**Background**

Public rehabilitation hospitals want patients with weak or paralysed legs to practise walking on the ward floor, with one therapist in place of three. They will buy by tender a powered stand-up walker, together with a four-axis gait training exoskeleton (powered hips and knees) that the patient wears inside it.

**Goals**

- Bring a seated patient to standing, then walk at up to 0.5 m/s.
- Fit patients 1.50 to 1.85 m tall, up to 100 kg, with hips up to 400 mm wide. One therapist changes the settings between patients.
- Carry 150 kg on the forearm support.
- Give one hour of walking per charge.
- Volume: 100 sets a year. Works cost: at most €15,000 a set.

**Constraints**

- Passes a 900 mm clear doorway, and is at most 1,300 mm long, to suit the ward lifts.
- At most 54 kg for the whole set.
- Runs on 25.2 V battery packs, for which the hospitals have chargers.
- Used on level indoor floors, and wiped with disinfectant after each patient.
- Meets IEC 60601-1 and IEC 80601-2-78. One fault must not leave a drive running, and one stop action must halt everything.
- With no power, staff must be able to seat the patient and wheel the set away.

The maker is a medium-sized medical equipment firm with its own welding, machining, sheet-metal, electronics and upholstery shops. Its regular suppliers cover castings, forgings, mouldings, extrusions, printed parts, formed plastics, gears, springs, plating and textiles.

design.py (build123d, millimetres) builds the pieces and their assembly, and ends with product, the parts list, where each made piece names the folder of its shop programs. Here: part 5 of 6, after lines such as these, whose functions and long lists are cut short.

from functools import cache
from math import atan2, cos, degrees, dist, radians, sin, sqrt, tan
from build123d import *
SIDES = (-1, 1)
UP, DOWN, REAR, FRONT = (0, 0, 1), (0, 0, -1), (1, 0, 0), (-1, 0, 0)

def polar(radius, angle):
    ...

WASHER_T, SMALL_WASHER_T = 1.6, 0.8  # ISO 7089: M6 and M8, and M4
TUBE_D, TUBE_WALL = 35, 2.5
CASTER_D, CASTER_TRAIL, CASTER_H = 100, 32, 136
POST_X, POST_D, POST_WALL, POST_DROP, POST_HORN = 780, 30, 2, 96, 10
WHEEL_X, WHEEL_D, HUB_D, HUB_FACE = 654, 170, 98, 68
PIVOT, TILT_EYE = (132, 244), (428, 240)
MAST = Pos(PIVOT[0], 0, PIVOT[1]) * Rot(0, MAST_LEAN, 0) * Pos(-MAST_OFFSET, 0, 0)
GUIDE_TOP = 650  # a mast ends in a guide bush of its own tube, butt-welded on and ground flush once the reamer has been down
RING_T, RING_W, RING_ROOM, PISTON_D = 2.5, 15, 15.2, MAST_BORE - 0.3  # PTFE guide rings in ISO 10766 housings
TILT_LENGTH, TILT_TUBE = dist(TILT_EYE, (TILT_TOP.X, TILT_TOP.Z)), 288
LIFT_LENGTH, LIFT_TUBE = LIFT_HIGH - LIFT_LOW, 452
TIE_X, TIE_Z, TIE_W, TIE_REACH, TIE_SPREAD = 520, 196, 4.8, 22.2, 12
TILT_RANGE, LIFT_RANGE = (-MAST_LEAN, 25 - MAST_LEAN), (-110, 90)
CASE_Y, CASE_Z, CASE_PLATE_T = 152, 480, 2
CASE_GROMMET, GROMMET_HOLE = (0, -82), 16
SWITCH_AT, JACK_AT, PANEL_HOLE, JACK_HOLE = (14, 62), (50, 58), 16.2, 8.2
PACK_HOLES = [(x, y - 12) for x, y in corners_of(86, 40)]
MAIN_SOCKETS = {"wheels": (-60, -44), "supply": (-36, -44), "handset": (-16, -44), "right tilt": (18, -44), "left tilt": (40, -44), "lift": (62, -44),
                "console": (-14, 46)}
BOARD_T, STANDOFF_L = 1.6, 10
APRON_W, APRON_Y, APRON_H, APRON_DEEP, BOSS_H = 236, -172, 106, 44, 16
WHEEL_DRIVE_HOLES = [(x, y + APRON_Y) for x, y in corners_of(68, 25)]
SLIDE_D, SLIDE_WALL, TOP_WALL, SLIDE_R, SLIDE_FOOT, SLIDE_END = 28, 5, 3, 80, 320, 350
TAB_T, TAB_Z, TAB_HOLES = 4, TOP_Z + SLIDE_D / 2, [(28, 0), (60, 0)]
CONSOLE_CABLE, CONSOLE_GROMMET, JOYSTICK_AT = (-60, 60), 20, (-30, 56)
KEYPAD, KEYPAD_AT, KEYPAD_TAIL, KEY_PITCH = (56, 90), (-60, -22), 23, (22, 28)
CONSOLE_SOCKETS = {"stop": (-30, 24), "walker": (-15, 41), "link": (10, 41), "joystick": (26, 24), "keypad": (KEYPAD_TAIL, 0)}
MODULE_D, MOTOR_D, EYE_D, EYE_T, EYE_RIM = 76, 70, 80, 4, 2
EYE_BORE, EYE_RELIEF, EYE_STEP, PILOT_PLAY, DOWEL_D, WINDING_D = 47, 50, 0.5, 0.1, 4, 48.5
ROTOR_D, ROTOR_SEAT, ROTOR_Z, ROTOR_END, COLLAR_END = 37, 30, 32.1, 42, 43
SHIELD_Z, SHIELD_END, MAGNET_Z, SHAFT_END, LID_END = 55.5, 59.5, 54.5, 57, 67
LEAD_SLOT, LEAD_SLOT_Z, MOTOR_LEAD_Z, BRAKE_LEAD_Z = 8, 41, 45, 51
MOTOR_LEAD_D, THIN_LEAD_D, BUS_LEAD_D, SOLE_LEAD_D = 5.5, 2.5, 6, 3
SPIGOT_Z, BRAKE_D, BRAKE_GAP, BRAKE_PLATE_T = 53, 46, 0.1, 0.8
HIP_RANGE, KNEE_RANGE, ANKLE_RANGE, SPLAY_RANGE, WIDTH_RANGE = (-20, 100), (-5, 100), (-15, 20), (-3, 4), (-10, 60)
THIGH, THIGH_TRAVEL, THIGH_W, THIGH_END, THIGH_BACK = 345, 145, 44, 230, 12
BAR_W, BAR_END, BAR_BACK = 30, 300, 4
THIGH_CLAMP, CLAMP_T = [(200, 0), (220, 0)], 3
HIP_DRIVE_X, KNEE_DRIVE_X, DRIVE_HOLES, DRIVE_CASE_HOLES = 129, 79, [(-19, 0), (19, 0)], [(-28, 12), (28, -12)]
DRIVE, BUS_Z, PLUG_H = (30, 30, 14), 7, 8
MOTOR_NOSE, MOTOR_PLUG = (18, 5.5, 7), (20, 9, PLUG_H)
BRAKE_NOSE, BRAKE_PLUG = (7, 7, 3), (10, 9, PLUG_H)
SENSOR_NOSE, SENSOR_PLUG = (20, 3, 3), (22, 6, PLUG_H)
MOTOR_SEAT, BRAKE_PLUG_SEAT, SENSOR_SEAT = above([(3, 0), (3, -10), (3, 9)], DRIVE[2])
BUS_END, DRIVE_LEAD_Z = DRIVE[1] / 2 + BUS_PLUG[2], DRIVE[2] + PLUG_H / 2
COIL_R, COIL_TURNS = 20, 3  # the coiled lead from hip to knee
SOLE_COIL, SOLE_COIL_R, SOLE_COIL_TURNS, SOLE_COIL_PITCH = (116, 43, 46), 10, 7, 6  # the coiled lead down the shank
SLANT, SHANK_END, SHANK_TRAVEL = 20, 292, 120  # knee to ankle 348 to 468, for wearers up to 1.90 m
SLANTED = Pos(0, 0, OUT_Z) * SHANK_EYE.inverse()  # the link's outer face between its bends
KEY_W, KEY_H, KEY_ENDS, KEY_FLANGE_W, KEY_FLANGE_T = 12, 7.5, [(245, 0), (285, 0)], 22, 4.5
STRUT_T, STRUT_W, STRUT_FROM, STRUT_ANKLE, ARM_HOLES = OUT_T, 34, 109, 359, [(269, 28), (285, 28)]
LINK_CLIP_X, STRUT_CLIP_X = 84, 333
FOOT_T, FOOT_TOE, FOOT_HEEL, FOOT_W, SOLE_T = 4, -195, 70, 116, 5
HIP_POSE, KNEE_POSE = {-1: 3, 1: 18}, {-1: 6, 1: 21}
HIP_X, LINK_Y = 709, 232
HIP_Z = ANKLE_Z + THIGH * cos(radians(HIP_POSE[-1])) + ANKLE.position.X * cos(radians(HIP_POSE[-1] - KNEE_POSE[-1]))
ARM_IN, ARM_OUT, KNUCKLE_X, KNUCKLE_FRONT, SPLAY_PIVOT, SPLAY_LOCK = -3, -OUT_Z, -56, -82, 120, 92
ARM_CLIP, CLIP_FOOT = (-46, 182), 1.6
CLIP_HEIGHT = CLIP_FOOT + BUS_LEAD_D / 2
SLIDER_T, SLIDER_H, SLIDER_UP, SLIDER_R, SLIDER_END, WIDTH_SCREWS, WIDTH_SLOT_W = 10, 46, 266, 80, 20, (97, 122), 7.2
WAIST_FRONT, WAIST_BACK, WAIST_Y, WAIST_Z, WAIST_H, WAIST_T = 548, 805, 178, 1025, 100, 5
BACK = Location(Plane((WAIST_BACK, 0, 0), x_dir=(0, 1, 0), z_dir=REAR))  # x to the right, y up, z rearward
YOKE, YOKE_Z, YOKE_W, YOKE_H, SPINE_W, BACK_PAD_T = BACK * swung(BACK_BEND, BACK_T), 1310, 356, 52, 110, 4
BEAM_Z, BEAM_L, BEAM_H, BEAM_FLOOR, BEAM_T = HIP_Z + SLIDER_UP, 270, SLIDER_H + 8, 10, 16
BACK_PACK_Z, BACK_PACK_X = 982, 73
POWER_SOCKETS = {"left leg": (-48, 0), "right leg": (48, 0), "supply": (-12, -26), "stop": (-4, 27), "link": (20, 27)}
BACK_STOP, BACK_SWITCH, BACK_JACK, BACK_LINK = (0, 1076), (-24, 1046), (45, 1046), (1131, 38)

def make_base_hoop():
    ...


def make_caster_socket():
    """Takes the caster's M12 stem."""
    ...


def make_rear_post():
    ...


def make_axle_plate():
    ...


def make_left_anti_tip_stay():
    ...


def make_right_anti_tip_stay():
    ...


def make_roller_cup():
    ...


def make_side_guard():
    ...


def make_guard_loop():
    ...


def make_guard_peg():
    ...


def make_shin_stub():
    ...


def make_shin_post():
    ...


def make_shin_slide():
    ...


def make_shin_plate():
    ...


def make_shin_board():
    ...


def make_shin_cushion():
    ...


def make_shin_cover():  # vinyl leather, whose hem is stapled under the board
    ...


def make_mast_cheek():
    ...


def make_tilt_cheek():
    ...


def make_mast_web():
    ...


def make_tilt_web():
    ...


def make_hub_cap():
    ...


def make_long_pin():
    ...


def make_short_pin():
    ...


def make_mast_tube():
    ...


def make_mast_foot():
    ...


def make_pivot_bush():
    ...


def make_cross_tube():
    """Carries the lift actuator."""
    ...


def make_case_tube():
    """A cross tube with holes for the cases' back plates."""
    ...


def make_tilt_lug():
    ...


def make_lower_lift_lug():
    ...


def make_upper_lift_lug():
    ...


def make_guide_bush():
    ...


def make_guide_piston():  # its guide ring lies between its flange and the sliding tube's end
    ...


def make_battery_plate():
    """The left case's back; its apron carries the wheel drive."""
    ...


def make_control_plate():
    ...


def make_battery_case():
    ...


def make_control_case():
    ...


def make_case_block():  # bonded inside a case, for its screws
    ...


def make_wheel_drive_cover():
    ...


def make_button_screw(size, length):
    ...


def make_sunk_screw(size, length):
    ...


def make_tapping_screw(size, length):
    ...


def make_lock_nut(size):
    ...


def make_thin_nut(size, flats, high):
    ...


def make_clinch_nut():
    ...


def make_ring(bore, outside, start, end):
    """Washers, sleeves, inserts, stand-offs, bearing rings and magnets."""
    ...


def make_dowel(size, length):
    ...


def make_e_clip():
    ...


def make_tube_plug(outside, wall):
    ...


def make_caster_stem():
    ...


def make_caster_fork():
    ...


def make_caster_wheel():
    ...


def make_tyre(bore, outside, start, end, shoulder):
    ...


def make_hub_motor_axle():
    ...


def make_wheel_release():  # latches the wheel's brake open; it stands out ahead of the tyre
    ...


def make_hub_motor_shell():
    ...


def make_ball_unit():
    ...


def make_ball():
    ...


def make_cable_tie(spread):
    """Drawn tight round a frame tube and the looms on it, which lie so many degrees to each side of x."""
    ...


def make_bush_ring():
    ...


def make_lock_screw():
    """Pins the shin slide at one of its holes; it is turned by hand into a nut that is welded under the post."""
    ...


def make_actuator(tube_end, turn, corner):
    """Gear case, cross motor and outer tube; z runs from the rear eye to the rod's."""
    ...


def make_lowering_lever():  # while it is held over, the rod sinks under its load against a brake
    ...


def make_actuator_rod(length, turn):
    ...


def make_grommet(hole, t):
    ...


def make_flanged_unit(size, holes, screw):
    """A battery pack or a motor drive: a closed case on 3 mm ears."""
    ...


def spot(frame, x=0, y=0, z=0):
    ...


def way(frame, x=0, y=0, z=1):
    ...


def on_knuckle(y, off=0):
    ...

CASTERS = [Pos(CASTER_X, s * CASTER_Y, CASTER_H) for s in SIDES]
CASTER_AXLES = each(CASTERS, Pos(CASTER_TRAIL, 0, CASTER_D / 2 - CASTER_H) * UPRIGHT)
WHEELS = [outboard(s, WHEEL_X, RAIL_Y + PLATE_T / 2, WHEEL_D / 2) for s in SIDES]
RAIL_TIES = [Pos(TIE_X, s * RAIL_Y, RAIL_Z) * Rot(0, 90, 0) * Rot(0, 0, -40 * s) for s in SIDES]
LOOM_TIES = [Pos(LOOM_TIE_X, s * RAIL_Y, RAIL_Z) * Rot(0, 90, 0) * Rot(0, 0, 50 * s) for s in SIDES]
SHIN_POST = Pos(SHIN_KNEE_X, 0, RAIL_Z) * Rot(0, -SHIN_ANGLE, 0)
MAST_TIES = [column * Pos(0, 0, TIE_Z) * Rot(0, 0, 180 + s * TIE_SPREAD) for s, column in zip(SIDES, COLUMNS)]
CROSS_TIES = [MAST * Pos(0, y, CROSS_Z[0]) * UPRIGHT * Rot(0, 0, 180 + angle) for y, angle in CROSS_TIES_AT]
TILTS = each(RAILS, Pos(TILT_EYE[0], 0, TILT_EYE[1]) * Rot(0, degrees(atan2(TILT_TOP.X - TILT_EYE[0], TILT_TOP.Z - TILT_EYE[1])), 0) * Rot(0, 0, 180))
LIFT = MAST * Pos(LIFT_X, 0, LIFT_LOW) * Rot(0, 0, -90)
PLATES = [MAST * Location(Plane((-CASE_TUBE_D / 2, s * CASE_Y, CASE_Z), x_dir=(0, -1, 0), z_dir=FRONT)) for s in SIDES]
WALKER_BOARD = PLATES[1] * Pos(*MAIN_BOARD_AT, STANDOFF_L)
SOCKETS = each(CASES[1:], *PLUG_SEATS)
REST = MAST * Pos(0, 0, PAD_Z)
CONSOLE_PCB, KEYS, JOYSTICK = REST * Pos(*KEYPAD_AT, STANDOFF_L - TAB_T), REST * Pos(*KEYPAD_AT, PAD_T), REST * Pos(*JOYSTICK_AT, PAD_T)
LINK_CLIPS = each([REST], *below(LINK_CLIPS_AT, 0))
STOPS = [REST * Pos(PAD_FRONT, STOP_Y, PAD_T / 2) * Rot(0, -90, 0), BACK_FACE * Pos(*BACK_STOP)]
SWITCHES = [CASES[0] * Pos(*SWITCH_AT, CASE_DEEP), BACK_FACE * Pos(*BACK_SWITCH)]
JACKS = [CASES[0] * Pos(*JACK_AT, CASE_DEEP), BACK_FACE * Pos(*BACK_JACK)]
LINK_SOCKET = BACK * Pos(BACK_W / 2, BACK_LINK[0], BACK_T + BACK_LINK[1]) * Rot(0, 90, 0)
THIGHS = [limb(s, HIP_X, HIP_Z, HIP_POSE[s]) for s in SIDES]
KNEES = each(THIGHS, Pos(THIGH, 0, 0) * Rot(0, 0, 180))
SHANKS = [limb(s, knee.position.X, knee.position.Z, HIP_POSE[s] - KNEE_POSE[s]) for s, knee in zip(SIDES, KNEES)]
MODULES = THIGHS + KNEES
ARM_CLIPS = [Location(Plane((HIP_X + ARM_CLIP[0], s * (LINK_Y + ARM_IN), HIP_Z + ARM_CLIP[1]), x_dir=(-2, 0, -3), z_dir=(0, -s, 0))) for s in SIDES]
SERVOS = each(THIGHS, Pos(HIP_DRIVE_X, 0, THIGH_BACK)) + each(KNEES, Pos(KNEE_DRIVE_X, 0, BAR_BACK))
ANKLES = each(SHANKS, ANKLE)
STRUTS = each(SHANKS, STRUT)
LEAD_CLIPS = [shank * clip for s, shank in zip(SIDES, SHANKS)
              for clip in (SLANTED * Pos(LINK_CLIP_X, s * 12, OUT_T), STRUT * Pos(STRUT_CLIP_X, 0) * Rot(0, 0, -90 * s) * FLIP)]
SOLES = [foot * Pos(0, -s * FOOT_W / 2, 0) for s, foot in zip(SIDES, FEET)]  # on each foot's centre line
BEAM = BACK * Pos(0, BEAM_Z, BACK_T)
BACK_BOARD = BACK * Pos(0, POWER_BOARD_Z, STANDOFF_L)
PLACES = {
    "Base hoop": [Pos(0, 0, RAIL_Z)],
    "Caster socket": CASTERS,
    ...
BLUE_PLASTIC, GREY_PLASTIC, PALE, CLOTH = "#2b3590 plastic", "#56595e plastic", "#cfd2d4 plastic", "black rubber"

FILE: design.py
def placed(name, piece):
    return [place * piece for place in PLACES[name]]


def share(k, of, *names):
    """Share k of the copies of each piece, where they are dealt out evenly to so many sides or modules."""
    return [f"{name}-{n + 1}" for name in names for n in range(k * len(PLACES[name]) // of, (k + 1) * len(PLACES[name]) // of)]


def every(*names):
    return share(0, 1, *names)


def place_of(copy):
    name, number = copy.rsplit("-", 1)
    return PLACES[name][int(number) - 1]


def joined(how, *pairs):
    """Each copy of the first piece of a pair, joined to its own copy of the second."""
    return [[copy, host, how] for first, second in pairs for k, host in enumerate(every(second)) for copy in share(k, len(PLACES[second]), first)]


# ---------------------------------------------------------------- what moves as one
HANDS = ("left", "right")
AXES = ("left hip", "right hip", "left knee", "right knee")
DRIVE_PLUGS = ("Bus plug", "Drive plug", "Brake plug", "Sensor plug")


def bodies():
    housing = lambda m: share(m, 4, "Gear housing", "Motor housing", "End shield", "Sensor board", "Sensor lid", "Output bearing outer",
                              "Rotor bearing outer", "Circular spline", "Stator", "Housing seal", "Housing screw", "Sensor screw", "Lid screw",
                              "Eye screw", "Servo drive", "Servo screw", "Lead sleeve", "Preload washer", "Brake magnet", "Brake screw",
                              "Shield screw", "Shield dowel", "Spline dowel", "Brake release", *DRIVE_PLUGS)
    output = lambda m: share(m, 4, "Output hub", "Output ring", "Sensor stem", "Output bearing inner", "Flexspline", "Output magnet", "Flexspline screw",
                             "Output screw", "Output dowel", "Joint shroud", "Joint bezel", "Joint lid", "Shroud screw", "Bezel screw")
    supply = ("Main switch", "Switch nut", "Charge jack", "Jack nut")
    moving = {
        "base": every("Base hoop"),
        "mast": every("Mast tube", "Mast foot", "Pivot bush", "Cross tube", "Case tube", "Tilt lug", "Lower lift lug", "Guide bush", "Bush ring",
                      "Guide washer", "Guide screw",
                      "Battery plate", "Control plate", "Plate screw", "Grommet", "Battery case", "Control case", "Case block", "Case screw",
                      "Walker battery", "Wheel drive", "Battery screw", "Wheel drive screw", "Wheel drive cover", "Apron screw", "Walker board",
                      "Standoff", "Board screw", "Panel socket", "Plug", "Socket nut", "Plate nut", "Tray nut", "Loom grommet", "Mast tie", "Cross tie")
        + share(0, 2, *supply) + every("Short pin")[:3] + every("Short pin clip")[:3],
        "arm rest": every("Sliding tube", "Guide piston", "Top rail", "Upper lift lug", "Front handle", "Top plug", "Slide plug", "Hook eye", "Snap hook",
                          "Pad tab", "Console plate", "Console", "Console screw", "Arm board", "Left arm pad", "Right arm pad", "Pad screw", "Grip post",
                          "Grip", "Grip washer", "Grip screw", "Handset", "Piston pin", "Console grommet", "Left arm cover", "Right arm cover",
                          "Piston ring", "Console board", "Console standoff", "Console board screw", "Keypad", "Joystick", "Joystick nut", "Link clip")
        + ["Short pin-4", "Short pin clip-4", "Stop button-1", "Stop nut-1"],
        "lift actuator": every("Lift actuator", "Lift release"),
        "lift rod": every("Lift rod"),
        "pelvis": every("Back beam", "Width screw", "Beam screw", "Back plate", "Back case", "Back case screw", "Back battery", "Back battery screw",
                        "Power board", "Waist band", "Waist rivet", "Back pad", "Yoke rivet", "Shoulder strap", "Strap tail", "Chest strap",
                        "Chest buckle", "Width washer", "Back standoff", "Back board screw", "Link socket", "Link plug", "Link nut", "Ladder lock",
                        "Waist tape", "Waist washer", "Yoke washer", "Leg grommet", "Lumbar cushion", "Yoke cushion")
        + share(1, 2, *supply, "Stop button", "Stop nut"),
    }
    for k, hand in enumerate(HANDS):
        own = lambda *names: every(*[f"{hand.title()} {name}" for name in names])
        moving |= {
            f"{hand} caster": share(k, 2, "Caster fork"),
            f"{hand} caster wheel": share(k, 2, "Caster wheel", "Caster tyre"),
            f"{hand} wheel": share(k, 2, "Hub motor shell", "Rear tyre", "Hub cap", "Hub cap screw"),
            f"{hand} tilt actuator": share(k, 2, "Tilt actuator", "Tilt release"),
            f"{hand} tilt rod": share(k, 2, "Tilt rod"),
            f"{hand} pelvis arm": own("pelvis arm", "width slide", "hip cover") + share(k, 2, "Arm bolt", "Cover knob", "Cover stud", "Cable clip"),
            f"{hand} hip bracket": own("hip bracket") + output(k) + share(k, 2, "Splay pivot screw", "Splay lock screw", "Splay washer")
            + share(k, 6, "Stop pin"),
            f"{hand} thigh": housing(k) + share(k, 2, "Upper thigh link", "Thigh clamp", "Thigh screw", "Thigh cover", "Thigh cover screw",
                                                "Hip drive case", "Drive case screw"),
            f"{hand} lower thigh": housing(k + 2) + share(k, 2, "Lower thigh link", "Cuff block", "Knee trim", "Block insert",
                                                          "Block screw", "Thigh cuff", "Thigh cuff insert", "Thigh cuff screw", "Thigh liner",
                                                          "Thigh band", "Thigh rivet", "Thigh strap", "Strap rivet", "Thigh saddle")
            + share(k, 3, "Cuff strip"),
            f"{hand} shank": output(k + 2) + share(k, 2, "Shank link", "Shank key", "Shank screw", "Shank cuff", "Barrel nut", "Saddle screw",
                                                   "Shank liner", "Shank band", "Shank strap", "Shank rivet", "Cuff buckle", "Buckle rivet",
                                                   "Shank saddle", "Saddle insert", "Shank cuff screw")
            + share(k + 2, 6, "Stop pin") + share(k + 4, 6, "Cuff strip") + share(2 * k, 4, "Lead clip"),
            f"{hand} lower shank": share(k, 2, "Ankle strut", "Ankle bush", "Spring arm", "Spring arm screw", "Ankle spring")
            + share(k, 4, "Spring spool", "Spool screw") + share(k + 4, 6, "Stop pin") + share(2 * k + 1, 4, "Lead clip"),
            f"{hand} foot": own("foot plate") + share(k, 2, "Ankle pin", "Ankle washer", "Ankle screw", "Sole", "Insole", "Toe strap", "Toe tab",
                                                      "Foot strap", "Foot tab", "Foot strip", "Foot rivet")
            + share(k + 2, 4, "Spring spool", "Spool screw"),
        }
    for m, axis in enumerate(AXES):
        moving[f"{axis} rotor"] = share(m, 4, "Rotor shaft", "Rotor", "Rotor bearing inner", "Wave generator", "Brake disc", "Code disc")
    return moving


def joins():
    return [
        # Caster stems and machine screws without a lock nut get medium threadlocker, except the knobs and the screws that set the wearer's size.
        # MIG fillets all round on the frames, as thick as the thinner wall; TIG with 309L filler where stainless meets steel.
        *joined("weld", *[(name, "Base hoop") for name in ("Caster socket", "Rear post", "Axle plate", "Side guard", "Shin stub", "Mast cheek", "Tilt cheek")],
                ("Axle plate", "Rear post"), ("Guard loop", "Side guard"), ("Shin post", "Shin stub"), ("Shin plate", "Shin slide"),
                ("Mast cheek", "Mast web"), ("Tilt cheek", "Tilt web"), ("Lock nut", "Shin post"),
                ("Mast foot", "Mast tube"), ("Guide bush", "Mast tube"), ("Tilt lug", "Mast tube"), ("Lower lift lug", "Cross tube"),
                *[(name, "Top rail") for name in ("Sliding tube", "Upper lift lug", "Front handle", "Hook eye", "Pad tab", "Console plate")]),
        *[[tube, mast, "weld"] for tube in ("Cross tube-1", "Case tube-1") for mast in every("Mast tube")],
        *[["Case tube-2", bush, "weld"] for bush in every("Guide bush")],
        ["Guard peg-1", "Side guard-1", "weld"],
        *[[cup, stay, "weld"] for cup, stay in zip(every("Roller cup"), every("Left anti tip stay", "Right anti tip stay"))],
        *joined("press", ("Pivot bush", "Mast foot"), ("Piston pin", "Sliding tube"), ("Spline dowel", "Gear housing"), ("Shield dowel", "End shield"),
                ("Grip", "Grip post"), ("Output dowel", "Output hub"), ("Ankle bush", "Ankle strut"), ("Rotor bearing inner", "Rotor shaft"),
                ("Bush ring", "Guide bush"),
                ("Standoff", "Control plate"), ("Back standoff", "Back plate"), ("Console standoff", "Console plate"), ("Tray nut", "Battery plate")),
        *[[pin, link, "press"] for pin, link in zip(every("Stop pin"), every("Left hip bracket", "Right hip bracket", "Shank link", "Ankle strut"))],
        *joined("press", ("Rail plug", "Base hoop"), ("Post plug", "Rear post"), ("Slide plug", "Sliding tube"), ("Top plug", "Top rail")),
        # The inserts are knurled, and are melted in
        *joined("press", ("Block insert", "Cuff block"), ("Thigh cuff insert", "Cuff block"), ("Saddle insert", "Shank saddle")),
        # Retaining compound in the roller cups and motors; contact adhesive on pads, covers, liners and soles; epoxy in the cases.
        *joined("glue", ("Ball unit", "Roller cup"), ("Keypad", "Console"),
                ("Stator", "Motor housing"), ("Rotor", "Rotor shaft"), ("Wave generator", "Rotor shaft"), ("Code disc", "Rotor shaft"),
                ("Sensor stem", "Output hub"), ("Output magnet", "Sensor stem"), ("Shin cushion", "Shin board"), ("Thigh liner", "Thigh cuff"),
                ("Shank liner", "Shank cuff"), ("Shin cover", "Shin cushion"), ("Left arm cover", "Left arm pad"), ("Right arm cover", "Right arm pad")),
        *[[ring, seat, "glue"] for ring, seat in zip(every("Rotor bearing outer")[::2], every("Motor housing"))],
        *[[pad, board, "glue"] for pad, board in zip(every("Left arm pad", "Right arm pad"), every("Arm board"))],
        *[[block, case, "glue"] for k, case in enumerate(every("Battery case", "Control case")) for block in share(k, 2, "Case block")],
        *[[sole, plate, "glue"] for k, plate in enumerate(every("Left foot plate", "Right foot plate")) for sole in share(k, 2, "Sole", "Insole")],
        *[[clip, arm, "glue"] for clip, arm in zip(every("Cable clip"), every("Left pelvis arm", "Right pelvis arm"))],
        *[[clip, "Arm board-2", "glue"] for clip in every("Link clip")],
        *[[clip, link, "glue"] for k in range(2) for clip, link in zip(share(k, 2, "Lead clip"), share(k, 2, "Shank link", "Ankle strut"))],
        *joined("glue", ("Lumbar cushion", "Waist band"), ("Yoke cushion", "Back pad")),
        *joined("sew", ("Shoulder strap", "Back pad"), ("Chest strap", "Shoulder strap"), ("Chest strap", "Chest buckle")),
        *joined("sew", ("Strap tail", "Back pad"), ("Shoulder strap", "Ladder lock"), ("Waist tape", "Waist band")),
        *joined("tie", ("Rail tie", "Base hoop"), ("Loom tie", "Base hoop"), ("Mast tie", "Mast tube"), ("Cross tie", "Cross tube")),
        *joined("snap", ("Handset", "Front handle")),
        *joined("linked", ("Snap hook", "Hook eye")),
    ]


# ---------------------------------------------------------------- axes
def joint(name, kind, on, moves, at, axis, travel=None, pose=0, **more):
    return {"name": name, "type": kind, "on": on, "moves": moves, "at": at, "axis": axis, **more} | ({"range": [v - pose for v in travel]} if travel else {})


ACROSS = [0, 1, 0]
ANKLE_POSE = KNEE_POSE[-1] - HIP_POSE[-1]


def joints():
    axes = [
        joint("tilt", "hinge", "base", "mast", [PIVOT[0], 0, PIVOT[1]], ACROSS, TILT_RANGE),
        joint("lift", "slide", "mast", "arm rest", spot(MAST, z=GUIDE_TOP), way(MAST), LIFT_RANGE),
        joint("lift eye", "hinge", "mast", "lift actuator", spot(LIFT), ACROSS),
        joint("lift stroke", "slide", "lift actuator", "lift rod", spot(LIFT, z=LIFT_TUBE), way(LIFT)),
        # The exoskeleton is worn, not docked: no guide joins the two, and its wearer holds it upright and walks it out of the open rear
        joint("step out", "slide", "base", "pelvis", [HIP_X, 0, WAIST_Z], REAR, (0, 700), loose=True),
    ]
    for k, (s, hand) in enumerate(zip(SIDES, HANDS)):
        n, title = k + 1, hand.title()
        axes += [
            joint(f"{hand} caster", "hinge", "base", f"{hand} caster", spot(CASTERS[k], z=-8), UP),
            joint(f"{hand} caster wheel", "hinge", f"{hand} caster", f"{hand} caster wheel", spot(CASTER_AXLES[k]), ACROSS),
            joint(f"{hand} wheel", "hinge", "base", f"{hand} wheel", spot(WHEELS[k], z=22), ACROSS),
            joint(f"{hand} actuator eye", "hinge", "base", f"{hand} tilt actuator", spot(TILTS[k]), ACROSS),
            joint(f"{hand} actuator stroke", "slide", f"{hand} tilt actuator", f"{hand} tilt rod", spot(TILTS[k], z=TILT_TUBE), way(TILTS[k])),
            joint(f"{hand} hip width", "slide", "pelvis", f"{hand} pelvis arm", spot(BEAM, s * WIDTH_SCREWS[0], 0, BEAM_FLOOR), [0, s, 0], WIDTH_RANGE,
                  holds_by=[f"Width washer-{2 * n}", f"{title} width slide-1"]),
            joint(f"{hand} splay", "hinge", f"{hand} pelvis arm", f"{hand} hip bracket", spot(on_knuckle(SPLAY_PIVOT)[k], z=-13), [s, 0, 0], SPLAY_RANGE,
                  holds_by=[f"Splay washer-{n}", f"{title} pelvis arm-1"]),
            joint(f"{hand} hip", "hinge", f"{hand} hip bracket", f"{hand} thigh", spot(THIGHS[k], z=5), ACROSS, HIP_RANGE, HIP_POSE[s]),
            joint(f"{hand} thigh length", "slide", f"{hand} thigh", f"{hand} lower thigh", spot(THIGHS[k], THIGH_CLAMP[0][0]), way(THIGHS[k], 1, 0, 0),
                  (0, THIGH_TRAVEL), holds_by=[f"Thigh clamp-{n}", f"Lower thigh link-{n}"]),
            joint(f"{hand} knee", "hinge", f"{hand} lower thigh", f"{hand} shank", spot(KNEES[k], z=5), [0, -1, 0], KNEE_RANGE, KNEE_POSE[s]),
            joint(f"{hand} shank length", "slide", f"{hand} shank", f"{hand} lower shank", spot(STRUTS[k], *KEY_ENDS[0], STRUT_T / 2), way(STRUTS[k], 1, 0, 0),
                  (0, SHANK_TRAVEL), holds_by=[f"Shank key-{n}", f"Ankle strut-{n}"]),
            joint(f"{hand} ankle", "hinge", f"{hand} lower shank", f"{hand} foot", spot(ANKLES[k]), ACROSS, ANKLE_RANGE, ANKLE_POSE),
        ]
    carriers = [f"{hand} {link}" for link in ("thigh", "lower thigh") for hand in HANDS]
    return axes + [joint(f"{axis} rotor", "hinge", on, f"{axis} rotor", spot(module, z=ROTOR_Z), ACROSS) for axis, on, module in zip(AXES, carriers, MODULES)]


def stops():
    """The controller halts hips and knees 2 degrees short of their pins; lift and tilt end at the actuators' own limit switches.

    The mast tilts back only as the wearer sits down, and the lift sinks with it, which keeps the pads off the hips.
    """
    ends = []
    for k, hand in enumerate(HANDS):
        n, title = k + 1, hand.title()
        ends += [(f"{hand} hip", at - HIP_POSE[SIDES[k]], f"Stop pin-{n}", f"Upper thigh link-{n}") for at in HIP_RANGE]
        ends += [(f"{hand} knee", at - KNEE_POSE[SIDES[k]], f"Stop pin-{n + 2}", f"Lower thigh link-{n}") for at in KNEE_RANGE]
        ends += [(f"{hand} ankle", at - ANKLE_POSE, f"Stop pin-{n + 4}", f"{title} foot plate-1") for at in ANKLE_RANGE]
        ends += [(f"{hand} splay", at, f"Splay lock screw-{n}", f"{title} pelvis arm-1") for at in SPLAY_RANGE]
        ends += [(f"{hand} hip width", at, f"Width screw-{2 * n - j}", f"{title} width slide-1") for j, at in enumerate(WIDTH_RANGE)]
        ends += [(f"{hand} thigh length", at, f"Thigh screw-{2 * n - j}", f"Lower thigh link-{n}") for j, at in enumerate((0, THIGH_TRAVEL))]
        ends += [(f"{hand} shank length", at, f"Shank key-{n}", f"Ankle strut-{n}") for at in (0, SHANK_TRAVEL)]
    return [{"joint": name, "at": at, "between": pair} for name, at, *pair in ends]


def drives():
    return [
        # 0.30 N m x 160 x 0.72 is 34 N m, which the reducer bears on average; the drive limits the peak to 60; 4,800 rpm is 180 degrees a second.
        *[{"joint": axis, "by": share(m, 4, "Stator", "Rotor"), "rated": 34, "peak": 60, "speed": 180, "brake": True} for m, axis in enumerate(AXES)],
        # 340 degrees a second on 170 mm is 0.5 m/s. The gait controller sets the wheels' speed from its own stride, so they never outrun the legs:
        # 0.5 m/s takes strides of 1 m in 2 s, in which a knee bends 56 degrees in 0.6 s, at 150 degrees a second at most.
        *[{"joint": f"{hand} wheel", "by": share(k, 2, "Hub motor axle", "Hub motor shell"), "rated": 12, "peak": 24, "speed": 340, "brake": True}
          for k, hand in enumerate(HANDS)],
        {"joint": "lift", "by": every("Lift actuator", "Lift rod"), "rated": 3000, "peak": 3000, "speed": 15, "brake": True},
        {"joint": "tilt", "by": share(0, 2, "Tilt actuator", "Tilt rod"), "rated": 1300, "peak": 1300, "speed": 3, "brake": True},
    ]


# ---------------------------------------------------------------- cables
def run(body, frame, *points):
    """Points of a cable in a frame: (x, y, z), with the cable's heading after it where that is set."""
    return [[body, spot(frame, *p[:3]), *([way(frame, *p[3:])] if p[3:] else [])] for p in points]


def cable(diameter, *runs, finish="black rubber"):
    points = [point for part in runs for point in part]
    for before, point, after in zip(points, points[1:], points[2:]):
        if len(point) == 2:
            heading = (Vector(point[1]) - Vector(before[1])).normalized() + (Vector(after[1]) - Vector(point[1])).normalized()
            point.append([round(v, 4) for v in heading.normalized()])
    return {"d": diameter, "finish": finish, "through": points}


def dogleg(start, end):
    """Two equal arcs, between points at which a cable runs along x."""
    start, end = Vector(start), Vector(end)
    chord = (end - start).normalized()
    return [(*start, *REAR), (*(start + end) / 2, *(2 * chord.X * chord - Vector(REAR))), (*end, *REAR)]


def coil(start, radius, pitch, side, turns):
    """A helix from start along x, with a point at each quarter turn."""
    rise = pitch / radians(360)
    return [(start[0] + rise * a, side * (start[1] + radius * sin(a)), start[2] + radius * (1 - cos(a)), rise, side * radius * cos(a), radius * sin(a))
            for a in map(radians, range(0, 360 * turns + 1, 90))]


def into_console(name, dx):
    """A lead's way up through the console's grommet to its plug on the console board."""
    return (run("arm rest", REST * Pos(*CONSOLE_CABLE), (dx, 0, -TAB_T - 4, *UP))
            + run("arm rest", CONSOLE_PCB * Pos(*CONSOLE_SOCKETS[name]), (0, 7, BOARD_T + 4, 0, -1, 0)))


def walker_cables():
    left, right = PLATES
    plug = lambda k: run("mast", SOCKETS[k], (0, 0, 42, *UP))
    board = lambda name: run("mast", WALKER_BOARD, (*MAIN_SOCKETS[name], BOARD_T, *UP))
    gx, gy = CASE_GROMMET

    def to_board(dx):
        """A core from the battery case, through both grommets, to its pole of the board's supply plug."""
        return (run("mast", left, (gx + dx, gy + 24, 52, 0, -1, 0), (gx + dx, gy, 30, *DOWN), (gx + dx, gy, -4, *DOWN), (-40, gy + 6, -26 - dx, *FRONT))
                + run("mast", right, (30, gy + 6, -26 - dx, *FRONT), (gx + dx, gy + 3, -4, *UP), (gx + dx, gy + 3, 8, *UP), (dx - 16, -56, 42))
                + run("mast", WALKER_BOARD * Pos(*MAIN_SOCKETS["supply"]), (dx, 0, BOARD_T, *DOWN)))

    leads = [
        cable(4, run("mast", left, (-20, 38, 22, 0, 1, 0)), run("mast", SWITCHES[0], (-3, 0, -18, *UP))),
        cable(3, run("mast", left, (JACK_AT[0], 38, 30, 0, 1, 0)), run("mast", JACKS[0], (0, 0, -13, *UP))),
        cable(4, run("mast", SWITCHES[0], (3, 0, -18, *DOWN)), run("mast", left, (16, 40, 52, 0, -1, 0)), to_board(2.5)),
        cable(4, run("mast", left, (-40, 38, 24, 0, 1, 0), (-40, 53, 38, *UP), (-40, 38, 52, 0, -1, 0)), to_board(-2.5)),
        cable(5, board("wheels"), run("mast", right, (-32, -62, 46), (gx, gy - 3, 8, *DOWN), (gx, gy - 3, -8, *DOWN), (40, gy - 3, -34, *REAR)),
              run("mast", left, (-54, gy - 3, -32, *REAR), (-30, -112, -29, 0, -1, 0), (-30, APRON_Y + 33, -18, 0, -1, 0))),
        *[cable(4, board(name), run("mast", SOCKETS[k], (0, 0, -13, *UP))) for k, name in enumerate(("handset", "right tilt", "left tilt", "lift", "console"))],
        cable(6, plug(3), run("lift actuator", LIFT, (-22, 0, 60, *REAR)), finish=PALE),
        cable(10, plug(0), run("mast", MAST, (-50, 170, 120, *DOWN), (-92, 160, 70), (-130, 128, 130), (-176, 84, 480)),
              run("arm rest", PLACES["Handset"][0], (-17, 0, -108, *UP)), finish=PALE),
        # The console's lead hangs in a bight behind the control case: 740 long, where the top of the lift takes 340.
        cable(5, plug(4), run("mast", MAST, (-8, 164, 670, *REAR), (28, 166, 630, *DOWN), (30, 168, 540, *DOWN), (30, 198, 508, 0, 1, 0), (30, 228, 540, *UP)),
              run("arm rest", MAST, (-20, 214, 770), (-52, 160, 826, 0, -1, 0), (-60, 90, 832, 0, -1, 0)), into_console("walker", -3.5)),
    ]
    for k, (s, hand) in enumerate(zip(SIDES, HANDS)):
        to_mast = run("mast", MAST, (-36, 200, 262), (-28, 284, 242))
        if s < 0:
            to_mast = run("mast", MAST, (-38, 104, 238), (-24, 40, 186), (-20, -60, 188, 0, -1, 0))
            for tie in CROSS_TIES:
                to_mast += run("mast", tie, (*polar(TIE_REACH + 4, 16), -48), (TIE_REACH, 0, -4, *UP), (TIE_REACH, 0, 4, *UP))
            to_mast += run("mast", MAST, (-26, -286, 230, 0, -1, 0))
        on_rail = lambda angle: run("base", LOOM_TIES[k], *[(*polar(TIE_REACH, angle), z, *UP) for z in (-4, 4)])
        tied = lambda angle: run("mast", MAST_TIES[k], *[(*polar(TIE_REACH, angle), z, *DOWN) for z in (4, -30)])
        round_pivot = lambda out: [(92, s * (345 + out), 270), (112, s * (348 + out), 208), (160, s * (350 + out), 166 - out), (205, s * 348, 148 - 1.4 * out)]
        leads += [
            cable(9, plug(2 - k), to_mast, tied(s * TIE_SPREAD),
                  run("base", Pos(), *round_pivot(0)), on_rail(s * TIE_SPREAD), run("base", Pos(), (296, s * 346, 168)),
                  run(f"{hand} tilt actuator", TILTS[k], (96, -s * 18, 49, 0, s * 0.3, 1))),
            cable(8, run("mast", left, (-s * 60, APRON_Y, -16, -s, 0, 0), (-s * 116, APRON_Y, -16, -s, 0, 0)),
                  run("mast", MAST, *([(24, 60, 296), (10, 230, 262)] if s > 0 else [(-12, -294, 290)]), (-26, s * 310, 240)), tied(-s * TIE_SPREAD),
                  run("base", Pos(), *round_pivot(9)), on_rail(-s * TIE_SPREAD),
                  run("base", Pos(), (310, s * 324, 136), (380, s * 304, 136), (455, s * 305, 137)),
                  run("base", RAIL_TIES[k], (TIE_REACH, 0, -6, *UP), (TIE_REACH, 0, 6, *UP)), run("base", Pos(), (630, s * 268, 96)),
                  run("base", WHEELS[k], (0, 0, -24, *UP))),
        ]
    return leads


def console_cables():
    board = lambda name, *point: run("arm rest", CONSOLE_PCB * Pos(*CONSOLE_SOCKETS[name]), point)
    return [
        cable(3.5, run("arm rest", STOPS[0], (0, 0, -22, *DOWN)), board("stop", 2, 20, 14, 0, -1, 0), board("stop", 0, 0, BOARD_T, *DOWN)),
        cable(2, run("arm rest", JOYSTICK, (0, 0, -12, *DOWN), (0, -12, -19, 0, -1, 0), (-4, -44, -14, 0, -1, 0)), board("joystick", 0, 0, BOARD_T, *DOWN)),
        cable(0.5, run("arm rest", KEYS, (KEYPAD_TAIL, 0, 0, *DOWN)), board("keypad", 0, 0, BOARD_T, *DOWN)),
        # The link to the exoskeleton runs under the right pad, and hangs slack behind the right hip
        cable(6, run("pelvis", LINK_SOCKET, (0, 0, 42, *UP)), run("pelvis", Pos(), (840, 270, 1080), (800, 335, 940), (720, 340, 870, *FRONT)),
              run("arm rest", MAST, (520, 290, 770), (462, 255, 854)),
              *[run("arm rest", clip, (6, 0, CLIP_HEIGHT, *FRONT), (-4, 0, CLIP_HEIGHT, *FRONT), (-30, 0, 10, *FRONT), (-130, 0, 10, *FRONT))
                for clip in LINK_CLIPS[:0:-1]],
              run("arm rest", LINK_CLIPS[0], (8, 0, CLIP_HEIGHT, *FRONT), (-8, 0, CLIP_HEIGHT, *FRONT)),
              run("arm rest", MAST, (30, 200, 852, 0, -1, 0), (22, 100, 838), (-28, 62, 830, *FRONT)), into_console("link", 3.5)),
    ]


def back_cables():
    pack = lambda x: run("pelvis", BACK, (x, BACK_PACK_Z + 34, 30, 0, 1, 0))
    board = lambda name, dx=0: run("pelvis", BACK_BOARD * Pos(*POWER_SOCKETS[name]), (dx, -14, 22, 0, 1, 0), (dx, 0, BOARD_T, *DOWN))
    return [
        cable(4, pack(-40), run("pelvis", SWITCHES[1], (-3, 0, -18, *UP))),
        cable(3, pack(BACK_JACK[0]), run("pelvis", JACKS[1], (0, 0, -13, *UP))),
        cable(4, run("pelvis", SWITCHES[1], (3, 0, -18, *DOWN)), board("supply", 2.5)),
        cable(4, pack(-52), board("supply", -2.5)),
        cable(3.5, run("pelvis", STOPS[1], (0, 0, -22, *DOWN), (0, 11, -32, 0, 1, 0)), board("stop")),
        cable(4, run("pelvis", LINK_SOCKET, (0, 0, -13, *DOWN)), run("pelvis", BACK_BOARD, (*POWER_SOCKETS["link"], BOARD_T, *DOWN))),
    ]


def module_cables(body, module, drive, notch=None):
    """Motor, brake and sensor lead, from a joint module to its drive at that place; a hip's pass a notch in the drive's case."""
    leads = []
    for d, r, z, lane, seat, plug in ((MOTOR_LEAD_D, 23.5, MOTOR_LEAD_Z, 0, MOTOR_SEAT, MOTOR_PLUG),
                                      (THIN_LEAD_D, BRAKE_D / 2, BRAKE_LEAD_Z, -4.8, BRAKE_PLUG_SEAT, BRAKE_PLUG),
                                      (THIN_LEAD_D, 20, SHIELD_END + 3, 4.8, SENSOR_SEAT, SENSOR_PLUG)):
        mouth, end = (MOTOR_D / 2 + (4 if lane < 0 else 1), 0, z), spot(drive * seat, -plug[0] / 2, 0, PLUG_H / 2)
        if notch:
            points = dogleg(mouth, spot(drive, notch[0], lane, DRIVE_LEAD_Z)) + dogleg(spot(drive, notch[1], lane, DRIVE_LEAD_Z), end)
        else:
            points = dogleg(mouth, (end[0] - 13, *end[1:])) + [(*end, *REAR)] if lane else dogleg(mouth, end)
        leads.append(cable(d, run(body, module, (r, 0, z, *REAR), *points)))
    return leads

def leg_cables(k):
    s, hand = SIDES[k], HANDS[k]
    thigh, lower, shank, strut, fore = f"{hand} thigh", f"{hand} lower thigh", f"{hand} shank", f"{hand} lower shank", -s
    side, clipped = Pos(HIP_X, 0, HIP_Z), [(x, 0, CLIP_FOOT + SOLE_LEAD_D / 2, *REAR) for x in (-5, 5)]
    pitch = (THIGH - HIP_DRIVE_X - KNEE_DRIVE_X - 2 * COIL_R) / COIL_TURNS
    thigh_coil = coil((0, BUS_END + COIL_R, BUS_Z), COIL_R, pitch, s, COIL_TURNS)
    thigh_coil += [(pitch * COIL_TURNS + COIL_R, s * (BUS_END + 2 * COIL_R), BUS_Z - 4, *REAR)]
    shank_coil = coil(SOLE_COIL, SOLE_COIL_R, SOLE_COIL_PITCH, s, SOLE_COIL_TURNS)
    return [
        cable(BUS_LEAD_D, run("pelvis", BACK_BOARD, (*POWER_SOCKETS[f"{hand} leg"], BOARD_T, *UP), (s * 66, 0, 22, s, 0, 0), (s * 90, 0, 22, s, 0, 0)),
              run(f"{hand} pelvis arm", side, (124, s * 178, 318), (34, s * 208, 300), (-14, s * 210, 236)),
              run(f"{hand} pelvis arm", ARM_CLIPS[k], (-8, 0, CLIP_HEIGHT, *REAR), (8, 0, CLIP_HEIGHT, *REAR)),
              run(f"{hand} pelvis arm", side, (-88, s * 214, 118), (-104, s * 212, 40)),
              run(thigh, SERVOS[k], (-36, fore * 74, BUS_Z), (0, fore * BUS_END, BUS_Z, 0, s, 0))),
        # Coiled: 490 long, where the longest thigh takes 305.
        cable(BUS_LEAD_D, run(thigh, SERVOS[k], (0, s * BUS_END, BUS_Z, 0, s, 0), *thigh_coil),
              run(lower, SERVOS[k + 2], (0, fore * (BUS_END + COIL_R), BUS_Z, 0, s, 0), (0, fore * BUS_END, BUS_Z, 0, s, 0))),
        # The insole's lead crosses the thigh link and bows behind the knee, so that bending slackens it. Its coil holds 440 for the shank's 120.
        cable(SOLE_LEAD_D, run(lower, SERVOS[k + 2], (0, s * BUS_END, BUS_Z, 0, s, 0), (-18.5, s * (BUS_END + 18.5), BUS_Z, *FRONT),
                               (-37, s * BUS_END, BUS_Z, 0, fore, 0), (-37, fore * 20, BUS_Z, 0, fore, 0)),
              run(lower, KNEES[k], (6, fore * 54, 26, *FRONT)), run(shank, SHANKS[k], (40, s * 38, 24, 1, fore, -0.3)),
              run(shank, LEAD_CLIPS[2 * k], *clipped), run(shank, SHANKS[k], *shank_coil),
              run(shank, STRUTS[k], (182, s * 53, -9, *REAR)),
              run(strut, STRUTS[k], (226, s * 35, 0), (265, s * 23, 4, *REAR), (STRUT_CLIP_X - 24, s * 29, -3, *REAR)),
              run(strut, LEAD_CLIPS[2 * k + 1], *clipped),
              run(strut, STRUTS[k], (STRUT_CLIP_X - 14, fore * 40, -4, 0, fore, 0.3), (STRUT_CLIP_X + 8, fore * 60, 10, 1, 0, 0.4)),
              run(f"{hand} foot", SOLES[k], (-42, s * 50, 46, *DOWN), (-40, s * 44, FOOT_T + 3, *DOWN))),
        *module_cables(lower, KNEES[k], Pos(KNEE_DRIVE_X, 0, BAR_BACK)),
        *module_cables(thigh, THIGHS[k], Pos(HIP_DRIVE_X, 0, THIGH_BACK), notch=(-38, -23)),
    ]


# ---------------------------------------------------------------- order of assembly
def put(copies, heading=None, travel=60, **more):
    return [{"put": copies, **({"from": list(heading), "travel": travel} if heading else {}), **more}]


def fit(copies, heading=UP, travel=50):
    """Each copy comes from that way in its own frame; copies of a piece that come the same way go in together."""
    batches = {}
    for copy in copies:
        batches.setdefault((copy.rsplit("-", 1)[0], *way(place_of(copy), *heading)), []).append(copy)
    return [step for (_, *start), batch in batches.items() for step in put(batch, start, travel)]


def unit(name, steps, heading, travel=80):
    """Built aside, then put in as one."""
    return [{"group": name, "steps": steps}, *put([f"@{name}"], heading, travel)]


def base_order():
    steps = put(every("Base hoop")) + fit(every("Caster socket"), DOWN) + fit(every("Rear post"), REAR) + put(every("Axle plate"), FRONT, 20)
    steps += fit(every("Side guard"), DOWN, 20) + fit(every("Guard loop", "Guard peg")) + fit(every("Shin stub", "Shin post"), REAR)
    steps += fit(every("Lock nut"), travel=20) + put(every("Mast web", "Tilt web"), UP) + put(every("Mast cheek", "Tilt cheek"), UP, 130)
    steps += fit(every("Bracket bolt"), travel=60) + fit(every("Bracket nut", "Rail plug", "Post plug"), travel=20)
    for k, (s, hand) in enumerate(zip(SIDES, HANDS)):
        one = lambda *names: share(k, 2, *names)
        stay = put(every(f"{hand.title()} anti tip stay")) + fit(one("Roller cup"), REAR) + put(one("Ball unit", "Ball"), DOWN)
        steps += unit(f"{hand} stay", stay, (0, -s, 0))
        steps += fit(one("Stay bolt", "Stay washer", "Stay nut")) + put(one("Caster stem", "Caster fork", "Caster wheel", "Caster tyre"), DOWN, 30)
        steps += put(one("Hub motor axle", "Hub motor shell", "Rear tyre", "Wheel release"), (0, s, 0))
        steps += fit(one("Axle nut", "Hub cap", "Hub cap screw"))
    pad = put(every("Shin slide")) + fit(every("Shin plate", "Shin board", "Shin screw", "Shin cushion"), travel=20) + fit(every("Shin cover"), travel=60)
    return steps + unit("shin pad", pad, way(SHIN_POST, *REAR), 150) + fit(every("Lock screw"))


def mast_order():
    ahead = way(MAST, *FRONT)
    frame = put(["Mast tube-1"]) + put(["Cross tube-1", "Case tube-1"], ACROSS) + put(["Mast tube-2"], ACROSS) + fit(every("Mast foot"), DOWN)
    # The pistons' bores are reamed in the welded frame; then the head is welded on, over a mandrel in each bore.
    head = put(["Guide bush-1"]) + put(["Case tube-2"], ACROSS) + put(["Guide bush-2"], ACROSS)
    frame += fit(every("Tilt lug", "Lower lift lug"), REAR) + unit("mast head", head, way(MAST)) + fit(every("Pivot bush"))
    battery = put(every("Battery plate")) + fit(share(0, 2, "Grommet") + every("Tray nut", "Walker battery", "Battery screw"))
    battery += fit(every("Wheel drive", "Wheel drive screw", "Wheel drive cover", "Apron screw")) + fit(every("Loom grommet"), DOWN)
    control = put(every("Control plate")) + fit(share(1, 2, "Grommet") + every("Standoff", "Walker board", "Board screw"))
    left = put(every("Battery case")) + fit(share(0, 2, "Case block"), DOWN)
    left += fit(share(0, 2, "Main switch", "Switch nut", "Charge jack", "Jack nut"), travel=25)
    right = put(every("Control case")) + fit(share(1, 2, "Case block"), DOWN)
    for k, seat in enumerate(SOCKETS):
        right += put(share(k, len(SOCKETS), "Panel socket", "Plug"), way(seat), 20) + fit(share(k, len(SOCKETS), "Socket nut"), travel=20)
    frame += unit("battery tray", battery, ahead) + unit("control tray", control, ahead) + fit(every("Plate screw", "Plate nut"))
    frame += unit("battery case", left, ahead) + unit("control case", right, ahead) + fit(every("Case screw"))
    steps = unit("mast", frame, UP) + fit(share(0, 2, "Long pin")) + fit(share(0, 2, "Long pin clip"), FRONT, 20)
    for k in range(2):
        steps += put(share(k, 2, "Tilt actuator", "Tilt rod", "Tilt release"), way(TILTS[k], *FRONT))
    steps += fit(share(1, 2, "Long pin") + share(0, 2, "Short pin"))
    return steps + fit(share(1, 2, "Long pin clip") + share(0, 2, "Short pin clip"), FRONT, 15)


def arm_rest_order():
    top = put(every("Top rail")) + put(["Sliding tube-1"], (0, -1, 0)) + put(["Sliding tube-2"], ACROSS) + fit(every("Upper lift lug"), REAR)
    top += fit(every("Front handle", "Pad tab", "Console plate"))
    # Each hook is clipped on by its spring gate, after the frame is coated
    for eye, hook, hand in zip(every("Hook eye"), every("Snap hook"), HANDS):
        top += unit(f"{hand} hook", put([eye]) + put([hook], along=eye), way(MAST, *DOWN))
    top += fit(every("Top plug", "Slide plug", "Console grommet", "Console standoff"))
    top += fit(every("Bush ring"), DOWN, GUIDE_TOP - SLIDE_FOOT + 30)
    for k, hand in enumerate(HANDS):
        top += unit(f"{hand} piston", put(share(k, 2, "Guide piston")) + fit(share(k, 2, "Piston ring")), way(MAST, *DOWN))
    top += fit(every("Piston pin"))
    steps = unit("top frame", top, way(MAST), GUIDE_TOP - SLIDE_FOOT + 30)
    steps += put(every("Lift actuator", "Lift rod", "Lift release"), way(MAST, -1, 0, -0.1), 30)
    steps += fit(every("Guide washer", "Guide screw"), travel=10) + fit(share(1, 2, "Short pin"), travel=35) + fit(share(1, 2, "Short pin clip"), FRONT, 15)
    console = put(every("Console")) + fit(["Stop button-1", "Stop nut-1", *every("Joystick", "Joystick nut", "Keypad")], travel=25)
    steps += fit(every("Console board", "Console board screw")) + unit("console", console, way(MAST)) + fit(every("Console screw"), travel=20)
    steps += fit(every("Grip post", "Grip washer", "Grip screw"))
    for k, hand in enumerate(HANDS):
        pad = put(share(k, 2, "Arm board")) + fit(every(f"{hand.title()} arm pad", f"{hand.title()} arm cover"))
        steps += unit(f"{hand} arm pad", pad, way(MAST), 110)
    steps += [step for screw in every("Pad screw") for step in fit([screw])] + fit(every("Link clip"), travel=15) + fit(every("Grip"), travel=100)
    return steps + fit(every("Handset")) + put(every("Rail tie", "Loom tie", "Mast tie", "Cross tie"), in_place="tied")


def module_order(m):
    one = lambda *names: share(m, 4, *names)
    bearing = lambda j: share(2 * m + j, 8, "Rotor bearing outer", "Rotor bearing inner")
    inward, outward = way(MODULES[m]), way(MODULES[m], *DOWN)
    shield = put(one("End shield")) + fit(one("Shield dowel")) + fit(one("Preload washer"), DOWN) + put(bearing(1), outward)
    shield += put(one("Brake magnet", "Brake disc", "Brake release"), outward) + fit(one("Brake screw"))
    shield += unit(f"{AXES[m]} rotor", put(one("Rotor shaft")) + fit(one("Rotor"), DOWN), outward)
    motor = put(one("Motor housing")) + put(bearing(0), inward) + fit(one("Stator", "Lead sleeve"))
    motor += unit(f"{AXES[m]} shield", shield, inward) + fit(one("Shield screw")) + fit(one("Wave generator"), DOWN) + fit(one("Code disc"))
    steps = put(one("Gear housing")) + put(one("Output bearing outer", "Output bearing inner"), outward)
    steps += fit(one("Spline dowel", "Output hub", "Output dowel", "Flexspline", "Flexspline screw", "Sensor stem", "Circular spline", "Housing seal"))
    steps += unit(f"{AXES[m]} motor", motor, inward) + fit(one("Housing screw", "Output magnet", "Sensor board", "Sensor screw", "Sensor lid", "Lid screw"))
    steps = unit(f"{AXES[m]} module", steps, inward) + fit(one("Eye screw")) + put(one("Servo drive", *DRIVE_PLUGS), inward)
    return steps + fit(one("Servo screw")) + fit(one("Output ring"), DOWN)


def cap_order(m):
    one = lambda *names: share(m, 4, *names)
    steps = fit(one("Output screw")) + fit(one("Joint shroud"), DOWN) + fit(one("Shroud screw"))
    return steps + fit(one("Joint lid", "Joint bezel"), DOWN) + fit(one("Bezel screw"))


def leg_order(k):
    s, hand = SIDES[k], HANDS[k]
    one, own = lambda *names: share(k, 2, *names), lambda name: every(f"{hand.title()} {name}")
    inward, outward = (0, -s, 0), (0, s, 0)
    stop_pin = lambda level: fit(share(2 * level + k, 6, "Stop pin"), DOWN)
    lower = put(one("Lower thigh link")) + module_order(k + 2)
    lower += unit(f"{hand} cuff block", put(one("Cuff block")) + fit(one("Block insert", "Thigh cuff insert")), inward)
    lower += fit(one("Knee trim"), DOWN) + fit(one("Block screw", "Thigh saddle")) + put(one("Thigh cuff"), inward) + fit(one("Thigh cuff screw"))
    lower += put(one("Thigh band"), in_place="wound") + put(one("Thigh strap"), in_place="wound")
    lower += fit(share(k, 3, "Cuff strip") + one("Thigh rivet", "Strap rivet"), travel=14) + put(one("Thigh liner"), inward, 30)
    foot = put(own("foot plate")) + fit(one("Sole"), DOWN) + fit(one("Insole")) + fit(one("Toe strap", "Foot strap", "Toe tab", "Foot tab"), ACROSS)
    foot += fit(one("Foot strip", "Foot rivet"), travel=12) + fit(share(k + 2, 4, "Spring spool", "Spool screw"))
    cuff = put(one("Shank saddle")) + fit(one("Barrel nut"), (0, -1, 0)) + fit(one("Saddle insert"))
    cuff += put(one("Shank cuff"), inward) + fit(one("Shank cuff screw"))
    cuff += put(one("Shank band"), in_place="wound") + fit(share(k + 4, 6, "Cuff strip") + one("Shank rivet"), travel=14)
    cuff += put(one("Shank strap"), in_place="wound") + fit(one("Cuff buckle"), (1, -1, 0), 10) + fit(one("Buckle rivet"), travel=15)
    cuff += put(one("Shank liner"), inward, 30)
    shank = put(one("Shank link")) + stop_pin(1) + unit(f"{hand} shank cuff", cuff, way(SHANKS[k] * SLANTED)) + fit(one("Saddle screw"))
    strut = put(one("Ankle strut")) + fit(one("Ankle bush")) + stop_pin(2) + put(one("Spring arm"), outward)
    strut += fit(one("Spring arm screw") + share(k, 4, "Spring spool", "Spool screw"))
    shank += unit(f"{hand} strut", strut, way(STRUTS[k], *REAR), 200) + fit(one("Shank key", "Shank screw", "Lead clip"), travel=25)
    shank += fit(one("Ankle pin"), DOWN)
    shank += unit(f"{hand} foot", foot, inward) + fit(one("Ankle washer", "Ankle screw")) + put(one("Ankle spring"), outward)
    steps = put(one("Upper thigh link")) + module_order(k) + fit(one("Hip drive case", "Drive case screw"))
    steps += unit(f"{hand} lower thigh", lower, way(THIGHS[k], *REAR), 200) + fit(one("Thigh clamp", "Thigh cover"), DOWN)
    steps += fit(one("Thigh screw", "Thigh cover screw"))
    steps += unit(f"{hand} shank", shank, outward, 30) + cap_order(k + 2)
    steps += unit(f"{hand} hip bracket", put(own("hip bracket")) + stop_pin(0), outward) + cap_order(k)
    steps += put(own("pelvis arm"), FRONT, 20) + fit(one("Splay pivot screw", "Splay washer", "Splay lock screw"))
    steps += put(own("width slide"), inward) + fit(one("Arm bolt", "Cable clip")) + put(own("hip cover"), outward) + fit(one("Cover knob", "Cover stud"))
    return unit(f"{hand} leg", steps, outward, 130) + fit(one("Width washer", "Width screw"))


def exoskeleton_order():
    second = lambda *names: share(1, 2, *names)
    steps = put(every("Back plate")) + fit(every("Back standoff", "Back beam", "Beam screw"))
    # Band and harness are riveted while both faces of the plate are bare.
    steps += put(every("Waist band"), FRONT) + put(every("Waist tape"), UP, 110) + fit(every("Waist washer"), travel=15) + fit(every("Waist rivet"), DOWN, 15)
    harness = put(every("Back pad")) + put(every("Strap tail"), FRONT) + put(every("Ladder lock"), way(YOKE, 0, 1, 0), 20)
    harness += put(every("Shoulder strap"), in_place="threaded") + fit(every("Chest strap", "Chest buckle"))
    steps += unit("harness", harness, way(YOKE, *DOWN), 10) + fit(every("Yoke washer"), travel=15) + fit(every("Yoke rivet"), DOWN, 15)
    steps += fit(every("Back battery", "Back battery screw", "Power board", "Back board screw"))
    case = put(every("Back case")) + fit(second("Stop button", "Stop nut", "Main switch", "Switch nut", "Charge jack", "Jack nut"), travel=25)
    case += put(every("Link socket", "Link plug"), way(LINK_SOCKET), 20) + fit(every("Link nut"), travel=20) + fit(every("Leg grommet"), DOWN)
    steps += leg_order(0) + leg_order(1) + unit("back case", case, REAR) + fit(every("Back case screw"))
    return unit("exoskeleton", steps + fit(every("Lumbar cushion", "Yoke cushion"), travel=25), REAR, 700)


def stride(roll, left, right):
    """One moment of the gait: how far the walker has rolled, and each leg's hip, knee and ankle angle from standing."""
    move = {"roll": roll}
    for s, hand, (hip, knee, ankle) in zip(SIDES, HANDS, (left, right)):
        move |= {f"{hand} hip": hip - HIP_POSE[s], f"{hand} knee": knee - KNEE_POSE[s], f"{hand} ankle": ankle - ANKLE_POSE}
    return {"move": move, "seconds": 0.8}


STANCE, PUSH_OFF, SWING, REACH = (3, 6, 3), (-10, 6, 16), (34, 62, 16), (18, 21, 3)  # the ankle stays 4 degrees off its stop

if __name__ == "__main__":
    assembly = Compound(children=[
        *placed("Base hoop", make_base_hoop()),  # Base hoop
        *placed("Caster socket", make_caster_socket()),  # Caster socket
        *placed("Rear post", make_rear_post()),  # Rear post
        *placed("Axle plate", make_axle_plate()),  # Axle plate
        *placed("Side guard", make_side_guard()),  # Side guard
        *placed("Guard loop", make_guard_loop()),  # Guard loop
        *placed("Guard peg", make_guard_peg()),  # Guard peg
        *placed("Shin stub", make_shin_stub()),  # Shin stub
        *placed("Shin post", make_shin_post()),  # Shin post
        *placed("Shin slide", make_shin_slide()),  # Shin slide
        *placed("Shin plate", make_shin_plate()),  # Shin plate
        *placed("Shin board", make_shin_board()),  # Shin board
        *placed("Shin cushion", make_shin_cushion()),  # Shin cushion
        *placed("Shin cover", make_shin_cover()),  # Shin cover
        *placed("Shin screw", make_tapping_screw(4.2, 13)),  # Shin screw
        *placed("Lock screw", make_lock_screw()),  # Lock screw
        *placed("Lock nut", make_thin_nut(8, 14, 6.5)),  # Lock nut
        *placed("Rail plug", make_tube_plug(TUBE_D, TUBE_WALL)),  # Rail plug
        *placed("Post plug", make_tube_plug(POST_D, POST_WALL)),  # Post plug
        *placed("Caster stem", make_caster_stem()),  # Caster stem
        *placed("Caster fork", make_caster_fork()),  # Caster fork
        *placed("Caster wheel", make_caster_wheel()),  # Caster wheel
        *placed("Caster tyre", make_tyre(82, CASTER_D, -13, 13, 8)),  # Caster tyre
        *placed("Hub motor axle", make_hub_motor_axle()),  # Hub motor axle
        *placed("Wheel release", make_wheel_release()),  # Wheel release
        *placed("Hub motor shell", make_hub_motor_shell()),  # Hub motor shell
        *placed("Rear tyre", make_tyre(HUB_D, WHEEL_D, 16, HUB_FACE + 2, 20)),  # Rear tyre
        *placed("Axle nut", make_lock_nut(12)),  # Axle nut
        *placed("Hub cap", make_hub_cap()),  # Hub cap
        *placed("Hub cap screw", make_sunk_screw(3, 8)),  # Hub cap screw
        *placed("Left anti tip stay", make_left_anti_tip_stay()),  # Left anti tip stay
        *placed("Right anti tip stay", make_right_anti_tip_stay()),  # Right anti tip stay
        *placed("Roller cup", make_roller_cup()),  # Roller cup
        *placed("Ball unit", make_ball_unit()),  # Ball unit
        *placed("Ball", make_ball()),  # Ball
        *placed("Stay bolt", make_sunk_screw(8, 30)),  # Stay bolt
        *placed("Stay washer", make_ring(8.4, 16, 0, WASHER_T)),  # Stay washer
        *placed("Stay nut", make_lock_nut(8)),  # Stay nut
        *placed("Mast cheek", make_mast_cheek()),  # Mast cheek
        *placed("Mast web", make_mast_web()),  # Mast web
        *placed("Tilt cheek", make_tilt_cheek()),  # Tilt cheek
        *placed("Tilt web", make_tilt_web()),  # Tilt web
        *placed("Bracket bolt", make_button_screw(6, 55)),  # Bracket bolt
        *placed("Bracket nut", make_lock_nut(6)),  # Bracket nut
        *placed("Mast tube", make_mast_tube()),  # Mast tube
        *placed("Mast foot", make_mast_foot()),  # Mast foot
        *placed("Pivot bush", make_pivot_bush()),  # Pivot bush
        *placed("Cross tube", make_cross_tube()),  # Cross tube
        *placed("Case tube", make_case_tube()),  # Case tube
        *placed("Tilt lug", make_tilt_lug()),  # Tilt lug
        *placed("Lower lift lug", make_lower_lift_lug()),  # Lower lift lug
        *placed("Upper lift lug", make_upper_lift_lug()),  # Upper lift lug
        *placed("Guide bush", make_guide_bush()),  # Guide bush
        *placed("Guide piston", make_guide_piston()),  # Guide piston
        *placed("Bush ring", make_bush_ring()),  # Bush ring
        *placed("Piston ring", make_ring(PISTON_D - 2 * RING_T, PISTON_D, 0, RING_W)),  # Piston ring
        *placed("Guide screw", make_button_screw(4, 4)),  # Guide screw
        *placed("Guide washer", make_ring(4.3, 9, 0, SMALL_WASHER_T)),  # Guide washer
        *placed("Piston pin", make_dowel(DOWEL_D, 26)),  # Piston pin
        *placed("Tilt actuator", make_actuator(TILT_TUBE, 0, 23)),  # Tilt actuator
        *placed("Tilt rod", make_actuator_rod(TILT_LENGTH, 0)),  # Tilt rod
        *placed("Tilt release", make_lowering_lever()),  # Tilt release
        *placed("Lift actuator", make_actuator(LIFT_TUBE, 90, 8)),  # Lift actuator
        *placed("Lift rod", make_actuator_rod(LIFT_LENGTH, 90)),  # Lift rod
        *placed("Lift release", make_lowering_lever()),  # Lift release
        *placed("Long pin", make_long_pin()),  # Long pin
        *placed("Short pin", make_short_pin()),  # Short pin
        *placed("Long pin clip", make_e_clip()),  # Long pin clip
        *placed("Short pin clip", make_e_clip()),  # Short pin clip
        *placed("Rail tie", make_cable_tie(0)),  # Rail tie
        *placed("Mast tie", make_cable_tie(TIE_SPREAD)),  # Mast tie
        *placed("Loom tie", make_cable_tie(TIE_SPREAD)),  # Loom tie
        *placed("Cross tie", make_cable_tie(0)),  # Cross tie
        *placed("Battery plate", make_battery_plate()),  # Battery plate
        *placed("Control plate", make_control_plate()),  # Control plate
        *placed("Plate nut", make_lock_nut(4)),  # Plate nut
        *placed("Tray nut", make_clinch_nut()),  # Tray nut
        *placed("Plate screw", make_button_screw(4, 30)),  # Plate screw
        *placed("Grommet", make_grommet(GROMMET_HOLE, CASE_PLATE_T)),  # Grommet
        *placed("Battery case", make_battery_case()),  # Battery case
        *placed("Control case", make_control_case()),  # Control case
        *placed("Case block", make_case_block()),  # Case block
        *placed("Case screw", make_tapping_screw(4.2, 13)),  # Case screw
        *placed("Walker battery", make_flanged_unit((156, 100, 44), PACK_HOLES, 4)),  # Walker battery
        *placed("Wheel drive", make_flanged_unit((120, 66, 24), [(x, y - APRON_Y) for x, y in WHEEL_DRIVE_HOLES], 4)),  # Wheel drive
        *placed("Battery screw", make_button_screw(4, 8)),  # Battery screw
        *placed("Wheel drive screw", make_button_screw(4, 8)),  # Wheel drive screw
        *placed("Wheel drive cover", make_wheel_drive_cover()),  # Wheel drive cover
